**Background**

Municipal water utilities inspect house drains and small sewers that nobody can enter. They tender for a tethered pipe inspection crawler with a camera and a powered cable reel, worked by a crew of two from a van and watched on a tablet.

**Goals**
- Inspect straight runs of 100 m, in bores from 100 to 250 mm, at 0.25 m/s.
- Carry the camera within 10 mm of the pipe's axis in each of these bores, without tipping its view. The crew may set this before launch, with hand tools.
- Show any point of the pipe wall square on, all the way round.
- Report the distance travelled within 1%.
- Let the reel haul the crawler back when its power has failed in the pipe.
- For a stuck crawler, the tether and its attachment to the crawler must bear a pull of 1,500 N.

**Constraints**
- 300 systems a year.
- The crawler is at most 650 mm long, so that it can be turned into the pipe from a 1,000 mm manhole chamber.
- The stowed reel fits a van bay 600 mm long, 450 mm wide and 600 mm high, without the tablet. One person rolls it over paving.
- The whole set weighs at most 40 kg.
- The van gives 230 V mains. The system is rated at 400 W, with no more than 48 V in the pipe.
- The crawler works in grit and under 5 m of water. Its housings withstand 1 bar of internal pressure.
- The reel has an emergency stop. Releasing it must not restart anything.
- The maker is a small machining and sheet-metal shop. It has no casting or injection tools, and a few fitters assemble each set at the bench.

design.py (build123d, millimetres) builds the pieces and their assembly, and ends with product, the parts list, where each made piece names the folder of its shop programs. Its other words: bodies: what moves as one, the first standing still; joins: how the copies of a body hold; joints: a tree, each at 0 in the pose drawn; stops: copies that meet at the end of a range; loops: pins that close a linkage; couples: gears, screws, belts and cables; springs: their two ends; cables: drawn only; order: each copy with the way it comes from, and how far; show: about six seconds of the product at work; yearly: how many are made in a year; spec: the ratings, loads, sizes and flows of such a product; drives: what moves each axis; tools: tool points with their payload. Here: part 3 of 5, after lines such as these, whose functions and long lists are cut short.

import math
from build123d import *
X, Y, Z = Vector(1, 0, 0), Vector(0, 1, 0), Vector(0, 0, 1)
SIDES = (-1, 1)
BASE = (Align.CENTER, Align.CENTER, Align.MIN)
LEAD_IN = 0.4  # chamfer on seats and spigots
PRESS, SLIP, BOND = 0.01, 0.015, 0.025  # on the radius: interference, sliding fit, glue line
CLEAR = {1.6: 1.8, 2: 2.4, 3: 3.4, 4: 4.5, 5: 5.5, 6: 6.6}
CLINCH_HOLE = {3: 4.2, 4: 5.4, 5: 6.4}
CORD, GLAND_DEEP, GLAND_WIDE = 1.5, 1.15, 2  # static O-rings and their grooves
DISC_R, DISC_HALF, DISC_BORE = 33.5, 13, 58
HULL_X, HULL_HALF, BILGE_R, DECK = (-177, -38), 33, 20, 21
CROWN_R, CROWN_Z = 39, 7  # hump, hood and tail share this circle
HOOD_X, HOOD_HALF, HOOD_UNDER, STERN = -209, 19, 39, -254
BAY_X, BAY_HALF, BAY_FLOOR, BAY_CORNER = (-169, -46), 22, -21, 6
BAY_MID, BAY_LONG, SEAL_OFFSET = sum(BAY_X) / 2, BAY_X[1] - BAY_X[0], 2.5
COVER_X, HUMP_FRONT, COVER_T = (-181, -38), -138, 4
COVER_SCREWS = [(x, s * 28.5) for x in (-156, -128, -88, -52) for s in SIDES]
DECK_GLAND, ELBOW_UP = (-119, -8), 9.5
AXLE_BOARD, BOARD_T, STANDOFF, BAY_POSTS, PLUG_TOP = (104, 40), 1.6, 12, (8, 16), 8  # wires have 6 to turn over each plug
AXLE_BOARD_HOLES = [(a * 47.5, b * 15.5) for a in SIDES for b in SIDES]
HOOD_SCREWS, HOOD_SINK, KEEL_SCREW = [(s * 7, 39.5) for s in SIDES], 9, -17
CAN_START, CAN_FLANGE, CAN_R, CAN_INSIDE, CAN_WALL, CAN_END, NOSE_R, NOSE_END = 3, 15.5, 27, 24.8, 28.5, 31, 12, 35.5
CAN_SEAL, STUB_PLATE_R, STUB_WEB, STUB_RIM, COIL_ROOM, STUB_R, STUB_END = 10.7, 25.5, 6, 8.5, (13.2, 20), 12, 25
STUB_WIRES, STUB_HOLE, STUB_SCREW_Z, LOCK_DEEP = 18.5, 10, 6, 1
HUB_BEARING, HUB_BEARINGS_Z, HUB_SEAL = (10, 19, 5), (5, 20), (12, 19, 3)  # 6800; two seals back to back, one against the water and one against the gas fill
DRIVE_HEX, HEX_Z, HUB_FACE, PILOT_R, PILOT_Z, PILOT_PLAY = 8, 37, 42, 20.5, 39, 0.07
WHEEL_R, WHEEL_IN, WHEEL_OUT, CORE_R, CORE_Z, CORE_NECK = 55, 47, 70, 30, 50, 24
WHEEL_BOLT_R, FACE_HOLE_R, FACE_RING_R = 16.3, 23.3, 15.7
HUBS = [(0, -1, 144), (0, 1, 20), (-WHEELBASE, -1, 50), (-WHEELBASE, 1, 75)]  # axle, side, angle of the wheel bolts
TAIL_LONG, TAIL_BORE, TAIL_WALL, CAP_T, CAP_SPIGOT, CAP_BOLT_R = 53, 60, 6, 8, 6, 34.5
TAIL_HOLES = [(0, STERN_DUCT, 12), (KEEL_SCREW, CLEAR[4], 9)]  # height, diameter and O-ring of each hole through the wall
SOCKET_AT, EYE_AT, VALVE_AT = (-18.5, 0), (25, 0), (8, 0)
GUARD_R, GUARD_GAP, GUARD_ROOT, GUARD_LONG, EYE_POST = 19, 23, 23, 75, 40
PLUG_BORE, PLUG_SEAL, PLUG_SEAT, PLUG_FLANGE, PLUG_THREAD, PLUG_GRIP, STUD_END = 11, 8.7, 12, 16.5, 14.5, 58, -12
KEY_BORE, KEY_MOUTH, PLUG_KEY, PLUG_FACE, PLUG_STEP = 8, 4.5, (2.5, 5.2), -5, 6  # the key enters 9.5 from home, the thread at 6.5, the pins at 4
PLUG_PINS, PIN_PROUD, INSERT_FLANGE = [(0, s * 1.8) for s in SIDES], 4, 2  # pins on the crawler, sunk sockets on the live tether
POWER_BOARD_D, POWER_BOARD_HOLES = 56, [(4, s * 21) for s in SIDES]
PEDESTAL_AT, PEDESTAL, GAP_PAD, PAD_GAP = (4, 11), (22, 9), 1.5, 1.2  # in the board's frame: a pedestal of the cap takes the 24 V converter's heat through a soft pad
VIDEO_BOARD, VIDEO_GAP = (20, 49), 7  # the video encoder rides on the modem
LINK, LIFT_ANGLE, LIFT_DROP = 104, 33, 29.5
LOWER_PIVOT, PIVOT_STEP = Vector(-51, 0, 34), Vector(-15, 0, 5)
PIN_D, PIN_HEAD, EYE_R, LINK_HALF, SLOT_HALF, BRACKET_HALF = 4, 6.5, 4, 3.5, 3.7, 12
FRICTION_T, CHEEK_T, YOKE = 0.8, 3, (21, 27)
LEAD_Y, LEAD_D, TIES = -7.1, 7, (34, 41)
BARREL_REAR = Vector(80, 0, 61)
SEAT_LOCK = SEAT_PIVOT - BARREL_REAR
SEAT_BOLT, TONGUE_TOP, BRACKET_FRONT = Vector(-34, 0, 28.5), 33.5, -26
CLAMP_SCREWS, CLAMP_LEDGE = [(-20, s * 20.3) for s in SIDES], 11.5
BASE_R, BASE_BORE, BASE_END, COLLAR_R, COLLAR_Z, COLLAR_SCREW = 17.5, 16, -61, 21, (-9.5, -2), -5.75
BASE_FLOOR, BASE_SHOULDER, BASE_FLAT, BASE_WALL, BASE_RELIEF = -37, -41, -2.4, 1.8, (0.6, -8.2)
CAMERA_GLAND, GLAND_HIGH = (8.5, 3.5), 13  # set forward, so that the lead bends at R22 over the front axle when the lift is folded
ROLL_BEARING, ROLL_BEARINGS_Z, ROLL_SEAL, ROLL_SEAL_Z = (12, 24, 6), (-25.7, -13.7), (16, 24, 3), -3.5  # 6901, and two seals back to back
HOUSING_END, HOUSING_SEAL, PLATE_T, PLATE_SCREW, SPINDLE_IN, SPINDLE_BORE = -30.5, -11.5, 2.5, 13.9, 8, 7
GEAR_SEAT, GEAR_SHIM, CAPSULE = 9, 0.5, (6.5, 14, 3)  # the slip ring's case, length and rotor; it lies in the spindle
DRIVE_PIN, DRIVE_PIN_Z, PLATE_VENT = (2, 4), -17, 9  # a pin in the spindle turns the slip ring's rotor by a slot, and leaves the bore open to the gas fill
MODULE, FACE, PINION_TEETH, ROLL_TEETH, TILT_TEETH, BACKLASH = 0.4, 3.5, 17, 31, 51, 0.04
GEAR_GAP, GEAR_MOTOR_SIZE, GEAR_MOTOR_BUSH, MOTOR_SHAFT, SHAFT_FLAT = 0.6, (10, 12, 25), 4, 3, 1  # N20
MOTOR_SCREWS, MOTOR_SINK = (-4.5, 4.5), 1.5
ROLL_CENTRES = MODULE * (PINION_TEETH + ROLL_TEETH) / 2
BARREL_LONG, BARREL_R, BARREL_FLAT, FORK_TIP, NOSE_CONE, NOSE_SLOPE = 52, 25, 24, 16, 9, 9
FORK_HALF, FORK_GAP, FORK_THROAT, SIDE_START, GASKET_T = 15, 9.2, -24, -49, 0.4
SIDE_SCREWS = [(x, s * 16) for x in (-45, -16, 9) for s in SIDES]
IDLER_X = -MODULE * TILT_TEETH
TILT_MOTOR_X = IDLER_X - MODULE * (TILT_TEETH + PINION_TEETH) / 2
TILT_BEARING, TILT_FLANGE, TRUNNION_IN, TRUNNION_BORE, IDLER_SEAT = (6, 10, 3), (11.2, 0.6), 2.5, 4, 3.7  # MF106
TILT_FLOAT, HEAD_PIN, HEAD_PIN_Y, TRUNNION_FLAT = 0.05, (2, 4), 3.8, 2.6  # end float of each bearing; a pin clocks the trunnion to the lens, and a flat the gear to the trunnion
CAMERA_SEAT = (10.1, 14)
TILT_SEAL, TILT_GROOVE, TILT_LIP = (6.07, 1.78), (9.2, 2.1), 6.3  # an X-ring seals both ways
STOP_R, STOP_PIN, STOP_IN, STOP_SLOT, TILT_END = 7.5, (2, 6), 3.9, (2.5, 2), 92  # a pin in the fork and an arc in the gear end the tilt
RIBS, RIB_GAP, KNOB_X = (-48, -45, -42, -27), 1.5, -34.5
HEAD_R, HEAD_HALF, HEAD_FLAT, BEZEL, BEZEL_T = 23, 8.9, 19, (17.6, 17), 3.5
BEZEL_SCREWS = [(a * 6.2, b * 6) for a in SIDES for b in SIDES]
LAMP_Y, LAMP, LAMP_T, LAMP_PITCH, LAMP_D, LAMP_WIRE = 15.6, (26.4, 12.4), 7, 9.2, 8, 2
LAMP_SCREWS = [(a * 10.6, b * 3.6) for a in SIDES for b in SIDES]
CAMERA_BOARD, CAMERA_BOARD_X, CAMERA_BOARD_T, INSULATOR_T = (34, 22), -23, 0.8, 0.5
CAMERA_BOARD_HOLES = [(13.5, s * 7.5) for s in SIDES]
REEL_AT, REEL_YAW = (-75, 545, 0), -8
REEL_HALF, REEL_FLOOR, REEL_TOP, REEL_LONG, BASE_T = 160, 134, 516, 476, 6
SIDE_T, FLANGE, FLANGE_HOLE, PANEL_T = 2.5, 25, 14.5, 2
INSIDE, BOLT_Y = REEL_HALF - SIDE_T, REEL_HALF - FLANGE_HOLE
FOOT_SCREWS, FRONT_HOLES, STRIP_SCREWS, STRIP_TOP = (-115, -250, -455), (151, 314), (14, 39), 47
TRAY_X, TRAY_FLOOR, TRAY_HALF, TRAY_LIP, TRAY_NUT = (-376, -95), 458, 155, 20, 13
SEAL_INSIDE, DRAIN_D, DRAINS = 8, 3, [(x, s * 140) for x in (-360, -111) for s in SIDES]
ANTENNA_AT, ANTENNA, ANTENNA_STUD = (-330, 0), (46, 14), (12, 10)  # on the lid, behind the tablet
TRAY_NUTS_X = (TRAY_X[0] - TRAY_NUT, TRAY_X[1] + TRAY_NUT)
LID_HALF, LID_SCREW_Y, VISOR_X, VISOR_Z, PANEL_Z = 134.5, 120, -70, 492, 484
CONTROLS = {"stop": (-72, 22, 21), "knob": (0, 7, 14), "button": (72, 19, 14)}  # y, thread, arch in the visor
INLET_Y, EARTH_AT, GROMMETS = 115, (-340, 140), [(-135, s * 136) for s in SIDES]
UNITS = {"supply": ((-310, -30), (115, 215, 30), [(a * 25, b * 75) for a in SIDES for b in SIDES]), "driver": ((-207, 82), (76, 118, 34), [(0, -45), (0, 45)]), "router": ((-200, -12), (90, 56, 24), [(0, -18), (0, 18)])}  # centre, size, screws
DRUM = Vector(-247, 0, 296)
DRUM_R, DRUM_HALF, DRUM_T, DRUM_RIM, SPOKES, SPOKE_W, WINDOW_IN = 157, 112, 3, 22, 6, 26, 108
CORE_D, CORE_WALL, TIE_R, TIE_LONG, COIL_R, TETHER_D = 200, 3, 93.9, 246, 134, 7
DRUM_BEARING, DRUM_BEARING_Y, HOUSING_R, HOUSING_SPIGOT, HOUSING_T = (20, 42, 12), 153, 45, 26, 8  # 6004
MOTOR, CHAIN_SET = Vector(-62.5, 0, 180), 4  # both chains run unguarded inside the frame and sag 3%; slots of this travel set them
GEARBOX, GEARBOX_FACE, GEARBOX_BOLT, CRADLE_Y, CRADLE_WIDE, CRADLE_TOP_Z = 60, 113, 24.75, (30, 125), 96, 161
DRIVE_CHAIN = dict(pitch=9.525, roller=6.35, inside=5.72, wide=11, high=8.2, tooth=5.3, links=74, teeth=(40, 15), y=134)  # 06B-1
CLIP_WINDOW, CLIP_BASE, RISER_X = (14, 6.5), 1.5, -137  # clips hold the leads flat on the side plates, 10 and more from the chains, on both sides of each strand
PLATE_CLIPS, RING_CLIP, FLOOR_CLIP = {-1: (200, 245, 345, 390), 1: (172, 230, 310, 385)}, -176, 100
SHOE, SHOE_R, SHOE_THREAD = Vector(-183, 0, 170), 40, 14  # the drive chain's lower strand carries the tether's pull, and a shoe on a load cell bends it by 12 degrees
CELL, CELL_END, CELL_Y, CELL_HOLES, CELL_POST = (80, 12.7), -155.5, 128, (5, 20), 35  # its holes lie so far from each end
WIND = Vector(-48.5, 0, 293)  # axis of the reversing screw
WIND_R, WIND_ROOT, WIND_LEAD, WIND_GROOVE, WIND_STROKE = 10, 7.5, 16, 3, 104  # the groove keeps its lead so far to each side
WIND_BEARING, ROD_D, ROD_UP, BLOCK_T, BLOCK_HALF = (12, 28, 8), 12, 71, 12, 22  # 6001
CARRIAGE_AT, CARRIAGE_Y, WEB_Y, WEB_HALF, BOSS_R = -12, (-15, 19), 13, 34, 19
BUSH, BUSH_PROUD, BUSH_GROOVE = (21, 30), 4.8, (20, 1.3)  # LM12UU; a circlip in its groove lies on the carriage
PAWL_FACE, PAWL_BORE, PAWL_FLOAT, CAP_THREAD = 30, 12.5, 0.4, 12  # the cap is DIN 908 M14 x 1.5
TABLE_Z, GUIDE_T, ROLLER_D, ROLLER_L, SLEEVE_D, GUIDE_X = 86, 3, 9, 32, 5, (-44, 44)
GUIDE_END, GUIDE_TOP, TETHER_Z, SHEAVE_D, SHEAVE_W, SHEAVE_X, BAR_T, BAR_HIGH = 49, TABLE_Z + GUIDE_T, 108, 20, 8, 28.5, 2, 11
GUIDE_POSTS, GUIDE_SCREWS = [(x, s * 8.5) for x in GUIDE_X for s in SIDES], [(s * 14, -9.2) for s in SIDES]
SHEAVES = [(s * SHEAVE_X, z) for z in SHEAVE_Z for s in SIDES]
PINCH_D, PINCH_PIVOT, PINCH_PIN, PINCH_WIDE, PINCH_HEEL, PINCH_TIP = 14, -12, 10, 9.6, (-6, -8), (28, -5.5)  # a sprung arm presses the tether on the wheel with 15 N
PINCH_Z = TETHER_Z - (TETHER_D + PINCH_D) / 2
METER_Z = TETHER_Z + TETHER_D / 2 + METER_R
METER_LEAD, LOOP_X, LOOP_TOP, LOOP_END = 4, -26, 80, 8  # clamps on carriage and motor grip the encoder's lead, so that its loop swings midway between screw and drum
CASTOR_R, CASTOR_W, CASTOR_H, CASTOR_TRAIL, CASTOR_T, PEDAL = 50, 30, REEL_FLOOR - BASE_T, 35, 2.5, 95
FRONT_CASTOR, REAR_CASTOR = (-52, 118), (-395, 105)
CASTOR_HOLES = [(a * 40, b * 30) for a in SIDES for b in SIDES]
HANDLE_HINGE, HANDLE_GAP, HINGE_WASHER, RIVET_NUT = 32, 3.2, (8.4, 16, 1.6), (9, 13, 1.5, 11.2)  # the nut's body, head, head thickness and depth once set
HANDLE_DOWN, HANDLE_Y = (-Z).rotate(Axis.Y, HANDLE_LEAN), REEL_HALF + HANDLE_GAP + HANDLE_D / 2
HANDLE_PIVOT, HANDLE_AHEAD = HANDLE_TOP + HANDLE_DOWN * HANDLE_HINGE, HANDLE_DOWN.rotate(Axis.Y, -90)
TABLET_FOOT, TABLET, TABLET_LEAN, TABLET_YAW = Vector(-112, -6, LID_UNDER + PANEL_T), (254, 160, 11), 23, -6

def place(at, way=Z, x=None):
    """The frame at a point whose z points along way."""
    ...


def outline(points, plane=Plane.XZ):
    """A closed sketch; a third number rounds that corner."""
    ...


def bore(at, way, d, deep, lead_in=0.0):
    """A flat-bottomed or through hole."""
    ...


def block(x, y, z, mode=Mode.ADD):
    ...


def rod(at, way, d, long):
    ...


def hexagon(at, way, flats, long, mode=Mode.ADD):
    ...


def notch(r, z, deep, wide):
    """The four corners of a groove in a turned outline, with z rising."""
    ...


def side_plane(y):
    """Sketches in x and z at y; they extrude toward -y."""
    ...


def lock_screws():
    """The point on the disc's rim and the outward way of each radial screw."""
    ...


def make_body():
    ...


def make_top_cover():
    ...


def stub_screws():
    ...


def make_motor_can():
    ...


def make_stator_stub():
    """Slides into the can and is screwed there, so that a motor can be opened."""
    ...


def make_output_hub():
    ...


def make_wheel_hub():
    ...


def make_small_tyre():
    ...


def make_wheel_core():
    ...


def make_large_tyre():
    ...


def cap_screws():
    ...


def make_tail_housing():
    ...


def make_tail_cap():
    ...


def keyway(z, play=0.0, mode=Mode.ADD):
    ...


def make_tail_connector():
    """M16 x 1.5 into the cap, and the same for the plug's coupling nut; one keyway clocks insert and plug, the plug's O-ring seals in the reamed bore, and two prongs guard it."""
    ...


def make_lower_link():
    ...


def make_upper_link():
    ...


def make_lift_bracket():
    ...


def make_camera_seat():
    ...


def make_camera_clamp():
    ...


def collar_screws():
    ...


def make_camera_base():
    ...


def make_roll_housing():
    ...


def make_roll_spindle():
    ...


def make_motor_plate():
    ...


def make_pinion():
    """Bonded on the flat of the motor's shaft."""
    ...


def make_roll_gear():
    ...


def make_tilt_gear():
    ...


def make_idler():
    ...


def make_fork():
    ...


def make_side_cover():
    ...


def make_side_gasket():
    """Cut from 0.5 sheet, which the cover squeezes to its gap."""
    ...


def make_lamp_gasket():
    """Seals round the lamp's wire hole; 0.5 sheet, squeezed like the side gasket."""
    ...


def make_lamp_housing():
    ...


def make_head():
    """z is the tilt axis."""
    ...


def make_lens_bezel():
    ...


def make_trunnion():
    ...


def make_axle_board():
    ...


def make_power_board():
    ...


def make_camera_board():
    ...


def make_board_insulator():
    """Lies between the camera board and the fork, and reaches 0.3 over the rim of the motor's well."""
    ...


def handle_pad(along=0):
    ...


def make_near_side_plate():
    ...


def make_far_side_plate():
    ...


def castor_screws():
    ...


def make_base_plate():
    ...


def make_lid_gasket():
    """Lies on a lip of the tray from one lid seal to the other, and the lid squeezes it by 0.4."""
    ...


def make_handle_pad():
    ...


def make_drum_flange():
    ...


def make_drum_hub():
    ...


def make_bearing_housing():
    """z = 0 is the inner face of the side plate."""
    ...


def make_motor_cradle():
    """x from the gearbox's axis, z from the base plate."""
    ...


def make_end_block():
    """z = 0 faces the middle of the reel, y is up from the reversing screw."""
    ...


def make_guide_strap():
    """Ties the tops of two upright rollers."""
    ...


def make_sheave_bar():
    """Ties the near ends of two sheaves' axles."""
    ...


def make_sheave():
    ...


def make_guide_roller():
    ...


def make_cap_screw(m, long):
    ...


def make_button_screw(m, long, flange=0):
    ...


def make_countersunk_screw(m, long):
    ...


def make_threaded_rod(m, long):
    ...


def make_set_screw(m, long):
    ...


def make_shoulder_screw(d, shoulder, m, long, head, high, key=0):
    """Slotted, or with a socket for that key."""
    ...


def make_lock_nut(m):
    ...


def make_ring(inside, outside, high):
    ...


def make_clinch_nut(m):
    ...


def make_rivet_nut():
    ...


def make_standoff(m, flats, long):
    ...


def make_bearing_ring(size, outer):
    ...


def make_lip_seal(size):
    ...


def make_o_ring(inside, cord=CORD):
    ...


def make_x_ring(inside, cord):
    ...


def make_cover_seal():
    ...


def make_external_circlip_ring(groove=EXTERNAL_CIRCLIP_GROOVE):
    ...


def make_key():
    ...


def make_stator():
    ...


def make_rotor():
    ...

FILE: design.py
def make_gear_motor():
    thick, wide, long = GEAR_MOTOR_SIZE
    with BuildPart() as motor:
        with BuildSketch():
            Circle(wide / 2)
            Rectangle(thick, wide, mode=Mode.INTERSECT)
        extrude(amount=-long)
        with BuildSketch():  # gearbox
            RectangleRounded(thick, wide, 0.8)
        extrude(amount=-9)
        rod((0, 0, 0), Z, GEAR_MOTOR_BUSH, 0.7)
        bore((0, 0, PLATE_T), -Z, MOTOR_SHAFT + 0.06, PLATE_T + 4.05)
        for y in MOTOR_SCREWS:
            bore((0, y, 0), -Z, 1.6, 2.6)
    return motor.part


def make_gear_motor_shaft():
    with BuildPart() as shaft:
        rod((0, 0, -4), Z, MOTOR_SHAFT, 4 + PLATE_T + GEAR_GAP + FACE)
        block((SHAFT_FLAT, MOTOR_SHAFT), (-MOTOR_SHAFT, MOTOR_SHAFT), (PLATE_T + GEAR_GAP, PLATE_T + GEAR_GAP + FACE), Mode.SUBTRACT)
    return shaft.part


def make_slip_ring(d, long, rotor_d, lug=0):
    with BuildPart() as case:
        rod((0, 0, 0), -Z, d, long)
        if lug:
            block((lug - 2, 0), (-2, 2), (2 - long, 3.5 - long))
            rod((lug, 0, 2 - long), -Z, 3, 1.8)
        bore((0, 0, 0), -Z, rotor_d + 0.1, 6.05)
    return case.part


def make_capsule_rotor():
    """z = 0 is the end of the slip ring's case. Either slot of its collar slides over the drive pin, so the motor plate draws off with the whole slip ring."""
    wide = DRIVE_PIN[0] + 0.1
    with BuildPart() as rotor:
        rod((0, 0, 0.5), -Z, CAPSULE[2], 6.5)
        rod((0, 0, 0.5), Z, CAPSULE[0] - 2 * BOND, 3)
        for s in SIDES:
            block((s * 1.7, s * CAPSULE[0]), (-wide / 2, wide / 2), (0.5, 3.5), Mode.SUBTRACT)
    return rotor.part


def make_valve():
    with BuildPart() as valve:
        revolve(outline([(0, -6), (2.5, -6), (2.5, 0), (3.6, 0), (3.6, 1.6), (4.6, 1.6), (4.6, 6.4), (4, 7), (0, 7)]), Axis.Z)
    return valve.part


def make_gland():
    with BuildPart() as gland:
        rod((0, 0, 0), -Z, 12, 5)
        hexagon((0, 0, 0), Z, 14, 3)
        revolve(outline([(0, 3), (6.5, 3), (6.5, GLAND_HIGH - 2), (4.5, GLAND_HIGH), (0, GLAND_HIGH)]), Axis.Z)
        bore((0, 0, -5), Z, LEAD_D + 0.1, GLAND_HIGH + 5)
    return gland.part


def make_elbow_gland():
    """The hexagon is screwed home on its seal; the elbow then swivels on it to point along the lift."""
    with BuildPart() as gland:
        rod((0, 0, 0), -Z, 12, 6.5)
        hexagon((0, 0, 0), Z, 14, 3)
        rod((0, 0, 0), Z, 13, ELBOW_UP + 5.5)
        rod((0, 0, ELBOW_UP), X, 10.5, 14)
        bore((0, 0, -6.5), Z, LEAD_D + 0.2, ELBOW_UP + 10)
        bore((0, 0, ELBOW_UP), X, LEAD_D + 0.1, 14)
    return gland.part


def make_eye_bolt():
    with BuildPart() as eye:
        rod((0, 0, 0), -Z, 5, 8)
        revolve(outline([(0, 0), (5.5, 0), (5.5, 3), (2.2, 8), (2.2, 16), (0, 16)]), Axis.Z)
        with Locations(place((0, 0, 21), Y)):
            Torus(5.5, 2.6)
    return eye.part


def make_socket_insert():
    with BuildPart() as insert:
        rod((0, 0, STUD_END), Z, KEY_BORE - 2 * BOND, PLUG_FACE - STUD_END)
        rod((0, 0, STUD_END), -Z, 12, INSERT_FLANGE)
        keyway((STUD_END, PLUG_FACE), BOND)
        for x, y in PLUG_PINS:
            rod((x, y, PLUG_FACE), Z, 1.5, PIN_PROUD)
    return insert.part


def make_tether_plug():
    r, nose, hole = PLUG_BORE / 2 - 2 * SLIP, KEY_BORE / 2 - 0.1, TETHER_D / 2 + 0.05
    with BuildPart() as plug:
        revolve(outline([(0, PLUG_FACE), (nose - LEAD_IN, PLUG_FACE), (nose, PLUG_FACE + LEAD_IN), (nose, PLUG_STEP), (r - LEAD_IN, PLUG_STEP), (r, PLUG_STEP + LEAD_IN), *notch(r, PLUG_SEAL, GLAND_DEEP - 2 * SLIP, GLAND_WIDE),
                         (r, PLUG_SEAT), (7, PLUG_SEAT), (7, PLUG_FLANGE), (r, PLUG_FLANGE), (r, PLUG_GRIP + 0.5), (7, PLUG_GRIP + 0.5), (7, PLUG_GRIP + 3), (4.5, GUARD_LONG - 3), (hole, GUARD_LONG - 3), (hole, 20), (0, 20)]), Axis.Z)
        keyway((PLUG_FACE + LEAD_IN, PLUG_STEP), 0.1)
        for x, y in PLUG_PINS:
            bore((x, y, PLUG_FACE), Z, 1.5, PIN_PROUD + 0.5, LEAD_IN)
    return plug.part


def make_coupling_nut():
    """Turns freely on the plug, and draws it home by its flange; fingers reach its flutes from both sides."""
    with BuildPart() as nut:
        revolve(outline([(PLUG_BORE / 2, PLUG_FLANGE), (7.2, PLUG_FLANGE), (8, PLUG_FLANGE + 0.8), (8, GUARD_ROOT + 1.5), (10, GUARD_ROOT + 1.5), (10, PLUG_GRIP - 1), (9, PLUG_GRIP), (PLUG_BORE / 2, PLUG_GRIP)]), Axis.Z)
        with BuildSketch(Plane.XY.offset(GUARD_ROOT + 4)):
            with PolarLocations(10.5, 12):
                Circle(1.4)
        extrude(amount=PLUG_GRIP, mode=Mode.SUBTRACT)
    return nut.part


def make_thermal_pad():
    with BuildPart() as pad:
        Box(*PEDESTAL, GAP_PAD, align=BASE)
    return pad.part


def make_modem():
    with BuildPart() as modem:
        with Locations((POWER_BOARD_HOLES[0][0], 0, 0)):
            with Locations((-4, 0, 0)):
                Box(24, 49, BOARD_T, align=BASE)
                Box(20, 30, 6, align=BASE)
        for x, y in POWER_BOARD_HOLES:
            bore((x, y, 0), Z, 3.2, BOARD_T)
    return modem.part


def make_video_encoder():
    with BuildPart() as encoder:
        with Locations((POWER_BOARD_HOLES[0][0], 0, 0)):
            Box(*VIDEO_BOARD, BOARD_T, align=BASE)
            Box(VIDEO_BOARD[0] - 2, 34, 5, align=BASE)
        for x, y in POWER_BOARD_HOLES:
            bore((x, y, 0), Z, 3.2, BOARD_T)
    return encoder.part


def make_lamp():
    with BuildPart() as lamp:
        with BuildSketch():
            SlotCenterToCenter(LAMP_PITCH, LAMP_D - 0.2)
        extrude(amount=1)
        with Locations((LAMP_PITCH / 2, 0, 1), (-LAMP_PITCH / 2, 0, 1)):
            Cone(2.2, LAMP_D / 2 - 0.2, 3.3, align=BASE)
    return lamp.part


def make_lamp_window():
    with BuildPart() as window:
        with BuildSketch():
            SlotCenterToCenter(LAMP_PITCH, LAMP_D + 0.9)
        extrude(amount=1)
    return window.part


def make_camera_module():
    with BuildPart() as module:
        revolve(outline([(0, 0), (5, 0), (5, 13.8), (3.6, 13.8), (2, 12.6), (0, 13.2)]), Axis.Z)
    return module.part


def make_cable_tie():
    near, far = LEAD_Y - LEAD_D / 2, LINK_HALF
    with BuildPart() as tie:
        for grow, mode in ((0.6, Mode.ADD), (0, Mode.SUBTRACT)):
            h = LINK_HALF + grow
            extrude(outline([(near - grow, -h, h - 0.1), (far + grow, -h), (far + grow, h), (near - grow, h, h - 0.1)], Plane.YZ), amount=1.25, both=True, mode=mode)
    return tie.part


# ---- Bought units of the reel
def chain_pins(chain, to):
    """The pins of a chain that runs clockwise round a sprocket at the origin, one at to, and over its shoe if it has one; in x and z."""
    pitch, flat = chain["pitch"], lambda p: Vector(p.X - DRUM.X, p.Z - DRUM.Z)
    wheels = [(flat(at), pitch / 2 / math.sin(math.pi / n), n) for at, n in zip((DRUM, to), chain["teeth"])]
    if chain is DRIVE_CHAIN:
        over = SHOE_R + chain["high"] / 2
        wheels.append((flat(SHOE), -over, 2 * math.pi * over / pitch))
    spans = list(zip(wheels, wheels[1:] + wheels[:1]))
    outs = [(b - a).normalized().rotate(Axis.Z, 90 - math.degrees(math.asin((r1 - r2) / (b - a).length))) for (a, r1, _), (b, r2, _) in spans]
    runs = [(a + out * r1, b + out * r2) for ((a, r1, _), (b, r2, _)), out in zip(spans, outs)]
    wraps = [math.degrees(math.atan2(u.Y, u.X) - math.atan2(v.Y, v.X)) * math.copysign(1, r) % 360 * n / 360 for (_, (_, r, n)), u, v in zip(spans, outs, outs[1:] + outs[:1])]
    step, pins, s = sum((b - a).length for a, b in runs) / (chain["links"] - sum(wraps)), [], 0
    for (_, (centre, r, n)), (a, b), wrap in zip(spans, runs, wraps):
        run = (b - a).length / step
        while s < run + wrap - 1e-6:
            pins.append(a + (b - a) * s / run if s < run else centre + (b - centre).rotate(Axis.Z, math.copysign((s - run) * 360 / n, -r)))
            s += 1
        s -= run + wrap
    return pins


def make_chain(chain, to):
    """Links and connecting link as one taut loop."""
    pins, edges = chain_pins(chain, to), []
    for s in SIDES:  # the plates swell at each pin
        rim = []
        for a, b, c in zip(pins[-1:] + pins, pins, pins[1:] + pins[:1]):
            way, step = (c - a).normalized(), (c - b).normalized()
            rim += [b + way.rotate(Axis.Z, 90 * s) * chain["high"] / 2 + way * k * chain["pitch"] / 5 for k in SIDES] + [(b + c) / 2 + step.rotate(Axis.Z, 90 * s) * chain["high"] / 3]
        edges.append(Wire.make_polygon(rim))
    with BuildPart() as part:
        for s in SIDES:
            extrude(Face(edges[1], edges[:1]).moved(Pos(0, 0, s * chain["inside"] / 2)), amount=(chain["wide"] - chain["inside"]) / 2, dir=Z * s)
        with Locations(*pins):
            Cylinder(chain["roller"] / 2, chain["inside"])
    return part.part


def make_sprocket(chain, to, which, hole, hub_d, hub_y, key=0, set_screw=None, boss=0):
    """z = 0 is the middle of the teeth, and z points to the reel's near side."""
    teeth, roller, far = chain["teeth"][which], chain["roller"] / 2 + 0.1, Vector(to.X - DRUM.X, to.Z - DRUM.Z)
    r = chain["pitch"] / 2 / math.sin(math.pi / teeth)
    seated = max(chain_pins(chain, to), key=lambda p: p.dot(far) * (2 * which - 1)) - far * which
    gap = [(r + 0.65 * roller, -1.35 * roller), (r - 0.45 * roller, -0.98 * roller), (r - roller, -0.4 * roller)]
    gap += [(x, -y) for x, y in gap[::-1]]
    start = math.degrees(math.atan2(seated.Y, seated.X))
    low, high = sorted(chain["y"] - y for y in hub_y)
    with BuildPart() as sprocket:
        extrude(Face(Wire.make_polygon([Vector(*p).rotate(Axis.Z, start + k * 360 / teeth) for k in range(teeth) for p in gap])), amount=chain["tooth"] / 2, both=True)
        revolve(outline([(0, low), (hub_d / 2 - 1, low), (hub_d / 2, low + 1), (hub_d / 2, high - 1), (hub_d / 2 - 1, high), (0, high)]), Axis.Z)
        if boss:
            rod((0, 0, 0), -Z, boss, 12)
        bore((0, 0, low), Z, hole, high - low, 0.3)
        if key:
            block((0, hole / 2 + 0.46 * key), (-key / 2, key / 2), (low, high), Mode.SUBTRACT)
        if set_screw:
            bore((0, 0, chain["y"] - set_screw), Y, 5, hub_d)
    return sprocket.part


def make_servo_motor():
    """z runs along the shaft from the gearbox's face."""
    with BuildPart() as motor:
        with BuildSketch(Plane.XY.offset(-85)):
            RectangleRounded(GEARBOX, GEARBOX, 4)
        extrude(amount=-138)
        block((-12, 12), (-GEARBOX / 2 - 10, 0), (-205, -170))  # connector housing
        rod((0, 0, -223), -Z, 14, 6)  # releases the brake for the hand crank
        for a in SIDES:  # the screws of its flange lie in the fluted corners
            for b in SIDES:
                block((a * (GEARBOX / 2 - 10), a * GEARBOX / 2), (b * (GEARBOX / 2 - 10), b * GEARBOX / 2), (-223, -93), Mode.SUBTRACT)
                rod((a * GEARBOX_BOLT, b * GEARBOX_BOLT, -92), -Z, 7, 5)
                hexagon((a * GEARBOX_BOLT, b * GEARBOX_BOLT, -97), Z, 3, 2.5, Mode.SUBTRACT)
    return motor.part


def make_gearbox():
    with BuildPart() as gearbox:
        for z, long in ((0, 8), (-60, 25)):
            with BuildSketch(Plane.XY.offset(z)):
                RectangleRounded(GEARBOX, GEARBOX, 4)
            extrude(amount=-long)
        rod((0, 0, 0), -Z, GEARBOX - 1, 60)
        for z in (-22, -33.5):  # the ring gears of its two stages
            rod((0, 0, z), -Z, GEARBOX, 10.5)
        rod((0, 0, 0), Z, 50, 3)
        bore((0, 0, 3), -Z, 14.06, 23.05)
        for a in SIDES:
            for b in SIDES:
                bore((a * GEARBOX_BOLT, b * GEARBOX_BOLT, 0), -Z, 5, 8)
    return gearbox.part


def make_gearbox_shaft():
    with BuildPart() as shaft:
        rod((0, 0, -20), Z, 14, 57)
        block((0, 9), (-2.5, 2.5), (15, 35))  # key
    return shaft.part


def make_load_cell():
    """x = 0 is its free end."""
    long, side = CELL
    with BuildPart() as cell:
        block((-long, 0), (-side / 2, side / 2), (0, side))
        for s in SIDES:
            bore((s * 4.5 - long / 2, side / 2, side / 2), -Y, side - 2.4, side)
        for x in CELL_HOLES:
            bore((-x, 0, 0), Z, CLEAR[4], side)
            bore((x - long, 0, 0), Z, 5, side)
    return cell.part


def make_coil():
    turns, half = 2 * DRUM_HALF // TETHER_D, DRUM_HALF - 0.1
    step, waist = 2 * half / turns, COIL_R - 2.6
    with BuildPart() as coil:
        with BuildSketch(Plane.XZ):
            with BuildLine():
                Polyline((waist, half), (CORE_D / 2, half), (CORE_D / 2, -half), (waist, -half))
                for k in range(turns):
                    ThreePointArc((waist, k * step - half), (COIL_R, (k + 0.5) * step - half), (waist, (k + 1) * step - half))
            make_face()
        revolve(axis=Axis.Z)
    return coil.part


def make_encoder():
    with BuildPart() as encoder:
        rod((0, 0, 0), -Z, 25, 22)
        rod((0, 0, 0), Z, 9, CARRIAGE_Y[1] - WEB_Y)
        bore((0, 0, CARRIAGE_Y[1] - WEB_Y), -Z, 4.06, 10.05)
    return encoder.part


def make_linear_bush():
    (d, long), (groove, wide), hole = BUSH, BUSH_GROOVE, ROD_D / 2 + 0.02
    with BuildPart() as bush:
        revolve(outline([(hole, 0), (d / 2, 0), *notch(d / 2, BUSH_PROUD - wide / 2, (d - groove) / 2, wide), (d / 2, long), (hole, long)]), Axis.Z)
    return bush.part


def make_pawl_cap():
    with BuildPart() as cap:
        rod((0, 0, 0), -Z, 14, CAP_THREAD)
        rod((0, 0, 0), Z, 19, 3)
        hexagon((0, 0, 3), -Z, 6, 5, Mode.SUBTRACT)
    return cap.part


def castor_plate():
    with BuildSketch() as plate:
        RectangleRounded(100, 85, 8)
        with Locations(*CASTOR_HOLES):
            Circle(4.5, mode=Mode.SUBTRACT)
    return plate.sketch


def castor_legs(top, trail, wide):
    z, gap = CASTOR_R - CASTOR_H, CASTOR_W / 2 + 3
    for s in SIDES:
        with BuildSketch(side_plane(s * (gap + 1.25))) as leg:
            with Locations((-trail / 4, top - 1)):
                Rectangle(wide, 2)
            with Locations((-trail, z)):
                Circle(15)
            make_hull()
        extrude(leg.sketch, amount=1.25, both=True)
        hexagon((-trail, s * (gap + 2.5), z), Y * s, 14, 7)
    rod((-trail, -gap - 12, z), Y, 8, 2 * gap + 22)


def make_fixed_castor():
    with BuildPart() as bracket:
        extrude(castor_plate(), amount=-CASTOR_T)
        castor_legs(-1, 0, 46)
    return bracket.part


def make_swivel_plate():
    with BuildPart() as plate:
        extrude(castor_plate(), amount=-CASTOR_T)
        rod((0, 0, 0), -Z, 54, 8)
        rod((0, 0, 0), -Z, 12, 18)
        rod((0, 0, -16.1), -Z, 24, 3)
    return plate.part


def make_swivel_fork():
    with BuildPart() as fork:
        rod((0, 0, -8.05), -Z, 56, 8)
        castor_legs(-12, CASTOR_TRAIL, 48)
        block((-PEDAL, -20), (-14, 14), (-16, -13))  # brake pedal
        bore((0, 0, 0), -Z, 12.1, 20)
    return fork.part


def make_castor_rim():
    with BuildPart() as rim:
        half = [(4.05, CASTOR_W / 2 + 2.8), (10, CASTOR_W / 2 + 2.8), (12, 11), (33, 9), (33, 13), (36, 13)]
        revolve(outline(half + [(r, -z) for r, z in half[::-1]]), Axis.Z)
        with PolarLocations(22.5, 8):
            Box(23, 1.6, 24)
    return rim.part


def make_castor_tyre():
    with BuildPart() as tyre:
        revolve(outline([(36, -CASTOR_W / 2), (CASTOR_R, -CASTOR_W / 2, 7), (CASTOR_R, CASTOR_W / 2, 7), (36, CASTOR_W / 2)]), Axis.Z)
    return tyre.part


def make_unit(name):
    _, size, holes = UNITS[name]
    with BuildPart() as unit:
        Box(*size, align=BASE)
        for x, y in holes:
            bore((x, y, 0), Z, 4, 6)
    return unit.part


def make_antenna():
    d, high = ANTENNA
    with BuildPart() as antenna:
        revolve(outline([(0, 0), (d / 2, 0), (d / 2 - 2, high, 5), (0, high)]), Axis.Z)
        rod((0, 0, 0), -Z, *ANTENNA_STUD)
    return antenna.part


def make_panel_part(thread, behind, collar_d, collar_high):
    with BuildPart() as part:
        revolve(outline([(0, -behind), (thread / 2 - 1.5, -behind), (thread / 2 - 1.5, -13), (thread / 2, -13), (thread / 2, 0), (collar_d / 2, 0), (collar_d / 2, collar_high - 1), (collar_d / 2 - 1, collar_high),
                         (collar_d / 2 - 3, collar_high), (collar_d / 2 - 3, collar_high - 0.6), (0, collar_high - 0.6)]), Axis.Z)
    return part.part


def make_stop_head():
    with BuildPart() as head:
        revolve(outline([(0, 10.4), (9, 10.4), (9, 20), (20, 20, 1.5), (20, 37, 4), (0, 39)]), Axis.Z)
        with Locations((0, 0, 27)):
            with PolarLocations(20.3, 24):
                Box(2, 1.6, 16, mode=Mode.SUBTRACT)
    return head.part


def make_potentiometer():
    with BuildPart() as pot:
        rod((0, 0, -PANEL_T), -Z, 17, 10)
        rod((0, 0, -PANEL_T), Z, 7, 8)
        rod((0, 0, 0), Z, 6, 22)
    return pot.part


def make_knob():
    with BuildPart() as knob:
        revolve(outline([(3, 8), (11, 8), (10, 27), (8, 28), (8, 27.5), (0, 27.5), (0, 22), (3, 22)]), Axis.Z)
        with BuildSketch(Plane.XY.offset(12)):  # flutes
            with PolarLocations(12, 10):
                Circle(2.6)
        extrude(amount=16, mode=Mode.SUBTRACT)
    return knob.part


def make_grommet():
    with BuildPart() as grommet:
        revolve(outline([(6, -2), (10.5, -2), (10.5, 0), (8, 0), (8, PANEL_T), (10.5, PANEL_T), (10.5, PANEL_T + 2), (6, PANEL_T + 2)]), Axis.Z)
    return grommet.part


def make_lid_seal():
    """Sticks under a side plate's flange, and the lid presses on its bead. Outside the bead it is a gutter under the lid's seam, which runs on over both lips of the tray and drains beyond them."""
    with BuildPart() as seal:
        extrude(outline([(-SEAL_INSIDE, -2), (20, -2), (20, 0), (-3, 0), (-4, 0.8), (-SEAL_INSIDE, 0.8)], Plane.YZ), amount=(TRAY_X[1] - TRAY_X[0]) / 2 + TRAY_LIP, both=True)
        for x in TRAY_NUTS_X:
            bore((x - sum(TRAY_X) / 2, FLANGE - FLANGE_HOLE, 0), -Z, CLEAR[4], 2)
    return seal.part


def make_cable_clip(window=CLIP_WINDOW):
    """The cables run along y through its window."""
    (wide, high), base = window, CLIP_BASE
    with BuildPart() as clip:
        with BuildSketch():
            RectangleRounded(wide + 8, 20, 2)
        extrude(amount=base)
        extrude(outline([(-wide / 2 - 1.5, base), (wide / 2 + 1.5, base), (wide / 2 + 1.5, base + high + 1.2, 2), (-wide / 2 - 1.5, base + high + 1.2, 2)]), amount=5, both=True)
        block((-wide / 2, wide / 2), (-5, 5), (base, base + high), Mode.SUBTRACT)
    return clip.part


def make_tie_mount():
    with BuildPart() as mount:
        Box(12, 16, 9, align=BASE)
        block((-6, 6), (3.5, 6.5), (5, 7), Mode.SUBTRACT)
        bore((0, 0, 0), Z, 5, 8)
    return mount.part


def make_hook_pad():
    with BuildPart() as pad:
        Box(38, 18, 1.5, align=BASE)
    return pad.part


def tablet_face():
    up = Z.rotate(Axis.Y, -TABLET_LEAN)
    return place(up * (TABLET[1] / 2), X.rotate(Axis.Y, -TABLET_LEAN), Y)


def make_tablet_case():
    wide, high, thick = TABLET
    top, back = Z.rotate(Axis.Y, -TABLET_LEAN) * high, X.rotate(Axis.Y, -TABLET_LEAN) * -thick
    ridge = top + back
    with BuildPart() as case:
        extrude(outline([(0, 0), (top.X, top.Z, 3), (ridge.X, ridge.Z + 3, 2), (-102, 0)]), amount=wide / 2, both=True)
        extrude(outline([(-thick - 2, 2), (ridge.X + 1.5, ridge.Z - 3), (-98.5, 2)]), amount=wide / 2, both=True, mode=Mode.SUBTRACT)
        with BuildSketch(Plane(tablet_face())):
            RectangleRounded(wide - 14, high - 14, 6)
        extrude(amount=-9, mode=Mode.SUBTRACT)
        with BuildSketch(Plane(tablet_face())):  # the rim is cut back between its corner guards
            with Locations((wide / 2, 0), (-wide / 2, 0)):
                Rectangle(6, high - 64)
            with Locations((wide / 5, high / 2), (-wide / 5, high / 2)):
                Rectangle(wide / 4, 6)
        extrude(amount=-7, mode=Mode.SUBTRACT)
    return case.part


def make_tablet():
    with BuildPart() as tablet:
        with BuildSketch(Plane(tablet_face()).offset(-1)):
            RectangleRounded(TABLET[0] - 14, TABLET[1] - 14, 6)
        extrude(amount=-8)
    return tablet.part


# ---- Where things stand
CRAWLER = Pos(0, 0, WHEEL_R)
MOTORS = [CRAWLER * place((x, 0, 0), Y * side, X if x else -X) for x, side, _ in HUBS]
WHEELS = [CRAWLER * place((x, 0, 0), Y * side, X.rotate(Axis.Y, -angle)) for x, side, angle in HUBS]
TAIL = CRAWLER * place((STERN, 0, CROWN_Z), -X, Z)
CAP = TAIL * Pos(0, 0, TAIL_LONG)
SOCKET = CAP * Pos(*SOCKET_AT, CAP_T)
CAP_INSIDE = CAP * place((0, 0, -CAP_SPIGOT), -Z, X)
BAY, TIER, BAY_TIERS = CRAWLER * Pos(BAY_MID, 0, BAY_FLOOR), STANDOFF + BOARD_T, (BAY_POSTS[0] + BOARD_T, sum(BAY_POSTS) + 2 * BOARD_T)
LOWER_LINK, UPPER_LINK = [CRAWLER * Location(at, (0, -LIFT_ANGLE, 0)) for at in (LOWER_PIVOT, LOWER_PIVOT + PIVOT_STEP)]
SEAT = CRAWLER * Pos(BARREL_REAR)
ROLL = SEAT * place((0, 0, 0), X, Z)
ROLL_MOTOR = ROLL * Pos(-ROLL_CENTRES, 0, HOUSING_END - PLATE_T)
FORK = SEAT * Pos(BARREL_LONG, 0, 0)
FORK_SIDES = [FORK * Rot(180, 0, 0), FORK]
TILT_MOTOR = FORK * place((TILT_MOTOR_X, FORK_HALF - PLATE_T, 0), Y, Z)

LAMPS = [side * place((FORK_TIP + GASKET_T, LAMP_Y, 0), X, -Z) for side in FORK_SIDES]
LENS = FORK * place((HEAD_FLAT, 0, 0), X, Z)
CAMERA_PCB = FORK * place((CAMERA_BOARD_X, -FORK_HALF - INSULATOR_T, 0), -Y)
GEAR_SHAFTS, PINION_UP = [ROLL_MOTOR, FORK * place((TILT_MOTOR_X, FORK_HALF - PLATE_T, 0), Y)], Pos(0, 0, PLATE_T + GEAR_GAP)

REEL = Location(REEL_AT, (0, 0, REEL_YAW))
DRUM_ENDS = [REEL * place(DRUM, Y * s) for s in SIDES]
WIND_ENDS = [REEL * place(WIND, Y * s, X * -s) for s in SIDES]
GEARMOTOR = REEL * place(MOTOR + Y * GEARBOX_FACE, Y)
CARRIAGE = REEL * Pos(WIND + Y * CARRIAGE_AT)
ENCODER = CARRIAGE * place((0, CARRIAGE_Y[1], METER_Z), -Y)
ROLLERS = [CARRIAGE * Pos(x, y, GUIDE_TOP) for x, y in GUIDE_POSTS]
SHEAVE_AXLES = [CARRIAGE * place((x, 0, z), -Y) for x, z in SHEAVES]
PINCH_ARM = CARRIAGE * Pos(PINCH_PIVOT, WEB_Y - PINCH_PIN / 2, PINCH_Z)
PINCH_ROLLER = PINCH_ARM * place((-PINCH_PIVOT, -PINCH_WIDE / 2, 0), -Y)
CASTORS = [REEL * Pos(x, s * y, CASTOR_H) for x, y in (FRONT_CASTOR, REAR_CASTOR) for s in SIDES]
CASTOR_WHEELS = [at * place((-CASTOR_TRAIL * (k > 1), 0, CASTOR_R - CASTOR_H), Y) for k, at in enumerate(CASTORS)]
PANEL = {name: REEL * place((TRAY_X[1], y, PANEL_Z), X, Z) for name, (y, _, _) in CONTROLS.items()}
INLET = REEL * place((TRAY_X[0], INLET_Y, PANEL_Z), -X, Z)
BEHIND = place((0, 0, -PANEL_T), -Z)
HANDLE_HINGES = [REEL * place(HANDLE_PIVOT + Y * s * REEL_HALF, Y * s, HANDLE_DOWN) for s in SIDES]
HANDLE_PADS = [REEL * place(handle_pad() + Y * s * REEL_HALF, Y * s, HANDLE_DOWN) for s in SIDES]
SHELF, POST = TRAY_FLOOR + PANEL_T, 8
WIND_TURN = -(CARRIAGE_AT + WIND_STROKE) / WIND_LEAD * 360
WIND_SCREW = REEL * place(WIND, Y) * Rot(0, 0, WIND_TURN)
HELIX_ANGLE = math.degrees(math.atan(WIND_LEAD / (math.pi * (WIND_R + WIND_ROOT))))
DRIVE_SET_Y, WIND_SET_Y = 145, -140
LOAD_CELL = REEL * Pos(CELL_END, CELL_Y, REEL_FLOOR + CELL_POST)
CLIPS = [*[(plate, REEL * place((RISER_X, s * INSIDE, z), -Y * s)) for s, plate in zip(SIDES, ("Near side plate", "Far side plate")) for z in PLATE_CLIPS[s]],
         ("Near side plate", REEL * place((RING_CLIP, -INSIDE, DRUM.Z), Y, Z)), ("Base plate", REEL * Pos(RISER_X, FLOOR_CLIP, REEL_FLOOR))]
LOOP = REEL * Pos(WIND.X + LOOP_X, 0, 0)
LEAD_CLAMPS = [CARRIAGE * place((LOOP_X, CARRIAGE_Y[1], LOOP_TOP), Y), LOOP * Pos(0, LOOP_END, MOTOR.Z + GEARBOX / 2)]


def up(z):
    return Pos(0, 0, z)


def chain_plane(chain, at):
    return REEL * place(at + Y * chain["y"], -Y)


if __name__ == "__main__":
    can, stub, stator, rotor, output_hub = make_motor_can(), make_stator_stub(), make_stator(), make_rotor(), make_output_hub()
    wheel_hub, small_tyre, wheel_core, large_tyre = make_wheel_hub(), make_small_tyre(), make_wheel_core(), make_large_tyre()
    inner = {size: make_bearing_ring(size, False) for size in (HUB_BEARING, ROLL_BEARING, TILT_BEARING, DRUM_BEARING, WIND_BEARING)}
    outer = {size: make_bearing_ring(size, True) for size in inner}
    cap = {size: make_cap_screw(*size) for size in ((1.6, 3), (1.6, 5), (1.6, 8), (2, 4), (2, 5), (2, 6), (3, 6), (3, 16), (3, 35), (3, 45), (4, 12), (4, 16), (4, 25), (4, 30), (4, 40), (5, 8), (5, 16), (5, 20), (5, 50))}
    button = {size: make_button_screw(*size) for size in ((3, 8), (3, 10), (4, 6), (4, 10), (4, 12), (5, 8), (5, 10), (5, 12), (6, 12), (6, 16))}
    grub = {size: make_set_screw(*size) for size in ((3, 4), (3, 6), (4, 5), (5, 8))}
    clip, hood_screw, rivet_nut, castor_screw, lid_seal = make_cable_clip(), make_countersunk_screw(4, 55), make_rivet_nut(), make_button_screw(6, 8, 13.6), make_lid_seal()
    nut, clinch = {m: make_lock_nut(m) for m in (3, 4, 6)}, {m: make_clinch_nut(m) for m in (4, 5)}
    hub_seal, can_ring, tilt_seal, circlip, wheel_washer = make_lip_seal(HUB_SEAL), make_o_ring(55), make_x_ring(*TILT_SEAL), make_external_circlip_ring(), make_ring(5.3, 15, 1.2)
    standoff, axle_board, pivot, valve, friction, tie = make_standoff(3, 5, STANDOFF), make_axle_board(), make_shoulder_screw(PIN_D, BRACKET_HALF + SLOT_HALF + 0.3, 3, 6, PIN_HEAD, 2), make_valve(), make_ring(4.3, 9, FRICTION_T), make_cable_tie()
    gear_motor, gear_shaft, pinion, trunnion = make_gear_motor(), make_gear_motor_shaft(), make_pinion(), make_trunnion()
    side_cover, gasket, lamp_gasket, lamp_housing, lamp, lamp_window = make_side_cover(), make_side_gasket(), make_lamp_gasket(), make_lamp_housing(), make_lamp(), make_lamp_window()
    flange, drum_hub, key, tie_rod, housing, end_block = make_drum_flange(), make_drum_hub(), make_key(), make_threaded_rod(6, TIE_LONG), make_bearing_housing(), make_end_block()
    roller, sleeve, pad, grommet, post = make_guide_roller(), make_ring(3.1, SLEEVE_D, ROLLER_L), make_handle_pad(), make_grommet(), make_ring(3, CLINCH_HOLE[3], POST)
    sheave, sheave_sleeve, sheave_bar, guide_strap, pinch_pin = make_sheave(), make_ring(3.1, SLEEVE_D, 2 * WEB_Y), make_sheave_bar(), make_guide_strap(), make_shoulder_screw(PIN_D, PINCH_PIN, 3, 5, PIN_HEAD, 2)
    stub_screw, roll_seal, lid_gasket, hinge_washer, hinge_pin = make_countersunk_screw(2, 5), make_lip_seal(ROLL_SEAL), make_lid_gasket(), make_ring(*HINGE_WASHER), make_shoulder_screw(8, 6, 6, 11, 13, 3.5, 4)
    fixed_castor, swivel_plate, swivel_fork, castor_rim, castor_tyre = make_fixed_castor(), make_swivel_plate(), make_swivel_fork(), make_castor_rim(), make_castor_tyre()
    assembly = Compound(children=[
        CRAWLER * make_body(),  # Body-1
        CRAWLER * make_top_cover(),  # Top cover-1
        CRAWLER * Pos(BAY_MID, 0, DECK - GLAND_DEEP / 2) * make_cover_seal(),  # Cover seal-1
        *[CRAWLER * Pos(x, y, DECK + COVER_T) * button[3, 10] for x, y in COVER_SCREWS],  # Cover screw
        CRAWLER * Pos(*DECK_GLAND, DECK + COVER_T) * make_elbow_gland(),  # Deck gland-1
        *[BAY * Pos(x, y, 0) * make_standoff(3, 5, BAY_POSTS[0]) for x, y in AXLE_BOARD_HOLES],  # Floor standoff
        *[BAY * Pos(x, y, BAY_TIERS[0]) * make_standoff(3, 5, BAY_POSTS[1]) for x, y in AXLE_BOARD_HOLES],  # Bay standoff
        *[BAY * up(BAY_TIERS[k] - BOARD_T) * Rot(0, 0, 180 - 180 * k) * axle_board for k in (0, 1)],  # Axle board
        *[BAY * Pos(x, y, BAY_TIERS[1]) * cap[3, 6] for x, y in AXLE_BOARD_HOLES],  # Bay screw
        *[at * can for at in MOTORS],  # Motor can
        *[at * up(CAN_SEAL) * can_ring for at in MOTORS],  # Can O-ring
        *[at * up(NOSE_END - HUB_SEAL[2] * (1 + s)) * Rot(90 - 90 * s, 0, 0) * hub_seal for at in MOTORS for s in SIDES[::-1]],  # Hub seal
        *[at * stub for at in MOTORS],  # Stator stub
        *[at * place(out * (DISC_BORE / 2 - SLIP - LOCK_DEEP - 0.06) + Z * STUB_SCREW_Z, out, Z) * stub_screw for at in MOTORS for out in stub_screws()],  # Stub screw
        *[at * Pos(STUB_WIRES, 0, CAN_START) * make_ring(8.6, STUB_HOLE - 2 * BOND, STUB_WEB - CAN_START) for at in MOTORS],  # Stub bush
        *[at * stator for at in MOTORS],  # Hub stator
        *[at * up(z) * outer[HUB_BEARING] for at in MOTORS for z in HUB_BEARINGS_Z],  # Hub bearing outer
        *[at * up(z) * inner[HUB_BEARING] for at in MOTORS for z in HUB_BEARINGS_Z],  # Hub bearing inner
        *[CRAWLER * place(at - way * 0.515, way) * grub[4, 5] for at, way in lock_screws()],  # Motor lock screw
        *[at * output_hub for at in WHEELS],  # Output hub
        *[at * rotor for at in WHEELS],  # Hub rotor
        *[at * up(HUB_BEARINGS_Z[0] + HUB_BEARING[2]) * make_ring(10.1, 12, HUB_BEARINGS_Z[1] - HUB_BEARINGS_Z[0] - HUB_BEARING[2]) for at in WHEELS],  # Hub spacer
        *[at * up(HUB_BEARINGS_Z[0] - 1.05) * circlip for at in WHEELS],  # Circlip
        *[at * wheel_hub for at in WHEELS],  # Wheel hub
        *[at * small_tyre for at in WHEELS],  # Small tyre
        *[at * up(HUB_FACE) * wheel_washer for at in WHEELS],  # Wheel washer
        *[at * up(HUB_FACE + 1.2) * button[5, 10] for at in WHEELS],  # Hub screw
        *[at * wheel_core for at in WHEELS],  # Wheel core
        *[at * large_tyre for at in WHEELS],  # Large tyre
        *[at * Pos(s * WHEEL_BOLT_R, 0, WHEEL_OUT - 5) * cap[4, 30] for at in WHEELS for s in SIDES],  # Wheel screw
        TAIL * make_tail_housing(),  # Tail housing-1
        TAIL * Pos(-CROWN_Z, 0, GLAND_DEEP / 2) * make_o_ring(TAIL_HOLES[0][2]),  # Duct O-ring-1
        TAIL * Pos(KEEL_SCREW - CROWN_Z, 0, GLAND_DEEP / 2) * make_o_ring(TAIL_HOLES[1][2]),  # Tail O-ring-1
        *[CRAWLER * place((HOOD_X, y, z), X) * hood_screw for y, z in HOOD_SCREWS],  # Hood screw
        TAIL * Pos(KEEL_SCREW - CROWN_Z, 0, TAIL_WALL) * cap[4, 12],  # Keel screw-1
        CAP * make_tail_cap(),  # Tail cap-1
        CAP * up(-3) * make_o_ring(57),  # Cap O-ring-1
        *[CAP * Pos(x, y, CAP_T) * cap[4, 16] for x, y in cap_screws()],  # Cap screw
        SOCKET * make_tail_connector(),  # Tail connector-1
        SOCKET * up(-GLAND_DEEP / 2) * make_o_ring(16),  # Connector O-ring-1
        SOCKET * make_socket_insert(),  # Socket insert-1
        SOCKET * make_tether_plug(),  # Tether plug-1
        SOCKET * make_coupling_nut(),  # Coupling nut-1
        SOCKET * up(PLUG_SEAL) * make_o_ring(8.5),  # Plug O-ring-1
        CAP * Pos(*EYE_AT, CAP_T) * make_standoff(5, 10, EYE_POST),  # Eye post-1
        CAP * Pos(*EYE_AT, CAP_T + EYE_POST) * make_eye_bolt(),  # Lowering eye-1
        *[at * valve for at in (CAP * Pos(*VALVE_AT, CAP_T), FORK * Pos(KNOB_X, 0, BARREL_FLAT))],  # Fill valve
        *[CAP_INSIDE * Pos(x, y, k * TIER) * standoff for k in (0, 1) for x, y in POWER_BOARD_HOLES],  # Tail standoff
        CAP_INSIDE * Pos(*PEDESTAL_AT, STANDOFF - PAD_GAP) * make_thermal_pad(),  # Thermal pad-1
        CAP_INSIDE * up(STANDOFF) * make_power_board(),  # Power board-1
        CAP_INSIDE * up(STANDOFF + TIER) * make_modem(),  # Modem-1
        *[CAP_INSIDE * Pos(x, y, 2 * TIER) * make_ring(3.2, 6, VIDEO_GAP) for x, y in POWER_BOARD_HOLES],  # Modem spacer
        CAP_INSIDE * up(2 * TIER + VIDEO_GAP) * make_video_encoder(),  # Video encoder-1
        *[CAP_INSIDE * Pos(x, y, 2 * TIER + VIDEO_GAP + BOARD_T) * cap[3, 16] for x, y in POWER_BOARD_HOLES],  # Modem screw
        LOWER_LINK * make_lower_link(),  # Lower link-1
        UPPER_LINK * make_upper_link(),  # Upper link-1
        *[LOWER_LINK * Pos(s, 0, 0) * tie for s in TIES],  # Cable tie
        *[at * place((0, BRACKET_HALF + 0.3, 0), Y) * pivot for at in (LOWER_LINK, UPPER_LINK)],  # Foot pin
        *[SEAT * place(at - Y * (BRACKET_HALF + 0.3), -Y) * pivot for at in (SEAT_LOCK + PIVOT_STEP, SEAT_BOLT)],  # Bracket pin
        *[SEAT * place(SEAT_LOCK + Y * s * BRACKET_HALF, Y * s) * friction for s in SIDES],  # Friction washer
        SEAT * place(SEAT_LOCK - Y * (BRACKET_HALF + FRICTION_T + CHEEK_T), -Y) * cap[4, 40],  # Lift clamp screw-1
        SEAT * place(SEAT_LOCK + Y * (BRACKET_HALF + FRICTION_T + CHEEK_T), Y) * nut[4],  # Lift clamp nut-1
        SEAT * make_lift_bracket(),  # Lift bracket-1
        SEAT * make_camera_seat(),  # Camera seat-1
        SEAT * make_camera_clamp(),  # Camera clamp-1
        *[SEAT * Pos(x, y, CLAMP_LEDGE) * cap[3, 16] for x, y in CLAMP_SCREWS],  # Clamp screw
        ROLL * make_camera_base(),  # Camera base-1
        ROLL * place((*CAMERA_GLAND, BASE_SHOULDER), -Z) * make_gland(),  # Camera gland-1
        *[ROLL * place(way * (BASE_BORE - SLIP - LOCK_DEEP + 6) + Z * COLLAR_SCREW, way, Z) * grub[3, 6] for way in collar_screws()],  # Collar screw
        ROLL * make_roll_housing(),  # Roll housing-1
        ROLL * up(HOUSING_SEAL) * make_o_ring(29),  # Roll O-ring-1
        *[ROLL * up(ROLL_SEAL_Z - ROLL_SEAL[2] * s) * Rot(90 - 90 * s, 0, 0) * roll_seal for s in SIDES[::-1]],  # Roll seal
        *[ROLL * up(z) * outer[ROLL_BEARING] for z in ROLL_BEARINGS_Z],  # Roll bearing outer
        *[ROLL * up(z) * inner[ROLL_BEARING] for z in ROLL_BEARINGS_Z],  # Roll bearing inner
        ROLL * up(ROLL_BEARINGS_Z[0] + ROLL_BEARING[2]) * make_ring(12.1, 15, ROLL_BEARINGS_Z[1] - ROLL_BEARINGS_Z[0] - ROLL_BEARING[2]),  # Roll spacer-1
        ROLL * up(ROLL_BEARINGS_Z[0] - GEAR_SHIM) * make_ring(GEAR_SEAT + 0.1, 15, GEAR_SHIM),  # Roll shim-1
        ROLL * up(HOUSING_END - PLATE_T) * make_motor_plate(),  # Motor plate-1
        *[ROLL * place((0, s * PLATE_SCREW, HOUSING_END - PLATE_T), -Z) * cap[2, 6] for s in SIDES],  # Plate screw
        *[at * gear_motor for at in (ROLL_MOTOR, TILT_MOTOR)],  # Gear motor
        *[at * gear_shaft for at in GEAR_SHAFTS],  # Gear motor shaft
        *[at * Pos(0, y, PLATE_T - MOTOR_SINK) * cap[1.6, 3] for at in (ROLL_MOTOR, TILT_MOTOR) for y in MOTOR_SCREWS],  # Gear motor screw
        *[at * PINION_UP * pinion for at in GEAR_SHAFTS],  # Pinion
        ROLL * up(HOUSING_END - PLATE_T + CAPSULE[1]) * make_slip_ring(CAPSULE[0] - 2 * BOND, *CAPSULE[1:]),  # Camera slip ring-1
        ROLL * up(HOUSING_END - PLATE_T + CAPSULE[1]) * make_capsule_rotor(),  # Camera slip ring rotor-1
        ROLL * make_roll_spindle(),  # Roll spindle-1
        ROLL * place((ROLL_BEARING[0] / 2 - 0.1, 0, DRIVE_PIN_Z), -X) * make_ring(0, *DRIVE_PIN),  # Drive pin-1
        ROLL * up(HOUSING_END + GEAR_GAP) * make_roll_gear(),  # Roll gear-1
        FORK * make_fork(),  # Fork-1
        *[at * side_cover for at in FORK_SIDES],  # Side cover
        *[at * Pos(0, FORK_HALF - 0.05, 0) * gasket for at in FORK_SIDES],  # Side gasket
        *[at * place((x, FORK_HALF + GASKET_T + 1.6, z), Y) * cap[2, 5] for at in FORK_SIDES for x, z in SIDE_SCREWS],  # Side screw
        *[at * up(-GASKET_T - 0.05) * lamp_gasket for at in LAMPS],  # Lamp gasket
        *[at * lamp_housing for at in LAMPS],  # Lamp housing
        *[at * up(LAMP_T - 5.5) * lamp for at in LAMPS],  # Lamp
        *[at * up(LAMP_T - 1) * lamp_window for at in LAMPS],  # Lamp window
        *[at * Pos(x, y, LAMP_T - 1.6) * cap[1.6, 8] for at in LAMPS for x, y in LAMP_SCREWS],  # Lamp screw
        CAMERA_PCB * up(-INSULATOR_T) * make_board_insulator(),  # Board insulator-1
        CAMERA_PCB * make_camera_board(),  # Camera board-1
        *[CAMERA_PCB * Pos(x, y, CAMERA_BOARD_T) * cap[2, 4] for x, y in CAMERA_BOARD_HOLES],  # Camera board screw
        FORK * place((IDLER_X, FORK_HALF - IDLER_SEAT, 0), Y) * make_ring(0, 3, 8),  # Idler pin-1
        FORK * place((-STOP_R, FORK_HALF - STOP_IN, 0), Y) * make_ring(0, *STOP_PIN),  # Stop pin-1
        FORK * place((IDLER_X, FORK_HALF + GEAR_GAP, 0), Y) * make_idler(),  # Idler-1
        FORK * place((0, FORK_HALF + GEAR_GAP, 0), Y) * make_tilt_gear(),  # Tilt gear-1
        FORK * place((0, -FORK_HALF - GEAR_GAP, 0), -Y) * make_ring(6.06, 10, 3),  # Tilt magnet-1
        *[at * place((0, FORK_HALF + TILT_FLOAT, 0), -Y) * outer[TILT_BEARING] for at in FORK_SIDES],  # Tilt bearing outer
        *[at * place((0, FORK_HALF + TILT_FLOAT, 0), -Y) * inner[TILT_BEARING] for at in FORK_SIDES],  # Tilt bearing inner
        *[at * place((0, FORK_HALF - TILT_BEARING[2] - TILT_GROOVE[1] / 2, 0), Y) * tilt_seal for at in FORK_SIDES],  # Tilt seal
        *[at * place((0, 0, 0), Y) * trunnion for at in FORK_SIDES],  # Trunnion
        FORK * place((0, 0, 0), Y) * make_head(),  # Head-1
        FORK * place((HEAD_FLAT - CAMERA_SEAT[1], HEAD_PIN_Y, 0), -X) * make_ring(0, *HEAD_PIN),  # Head pin-1
        LENS * up(-CAMERA_SEAT[1]) * make_camera_module(),  # Camera module-1
        LENS * up(-0.4) * make_o_ring(11, 1),  # Lens O-ring-1
        LENS * make_ring(0, 10, 1.5),  # Lens window-1
        LENS * make_lens_bezel(),  # Lens bezel-1
        *[LENS * Pos(x, y, BEZEL_T - 1.6) * cap[1.6, 5] for x, y in BEZEL_SCREWS],  # Bezel screw
        REEL * up(CASTOR_H) * make_base_plate(),  # Base plate-1
        REEL * Pos(0, -REEL_HALF, 0) * make_near_side_plate(),  # Near side plate-1
        REEL * Pos(0, REEL_HALF, 0) * make_far_side_plate(),  # Far side plate-1
        *[REEL * Pos(x, s * BOLT_Y, REEL_FLOOR + SIDE_T) * clinch[5] for s in SIDES for x in FOOT_SCREWS],  # Foot nut
        *[REEL * place((x, s * BOLT_Y, CASTOR_H), -Z) * button[5, 12] for s in SIDES for x in FOOT_SCREWS],  # Foot screw
        *[at * fixed_castor for at in CASTORS[:2]],  # Fixed castor
        *[at * castor_rim for at in CASTOR_WHEELS[:2]],  # Fixed castor rim
        *[at * castor_tyre for at in CASTOR_WHEELS[:2]],  # Fixed castor tyre
        *[at * swivel_plate for at in CASTORS[2:]],  # Swivel castor
        *[at * swivel_fork for at in CASTORS[2:]],  # Swivel castor fork
        *[at * castor_rim for at in CASTOR_WHEELS[2:]],  # Swivel castor rim
        *[at * castor_tyre for at in CASTOR_WHEELS[2:]],  # Swivel castor tyre
        *[REEL * place((x, y, CASTOR_H - CASTOR_T), -Z) * castor_screw for x, y in castor_screws()],  # Castor screw

        REEL * Pos(MOTOR.X, 0, REEL_FLOOR) * make_motor_cradle(),  # Motor cradle-1
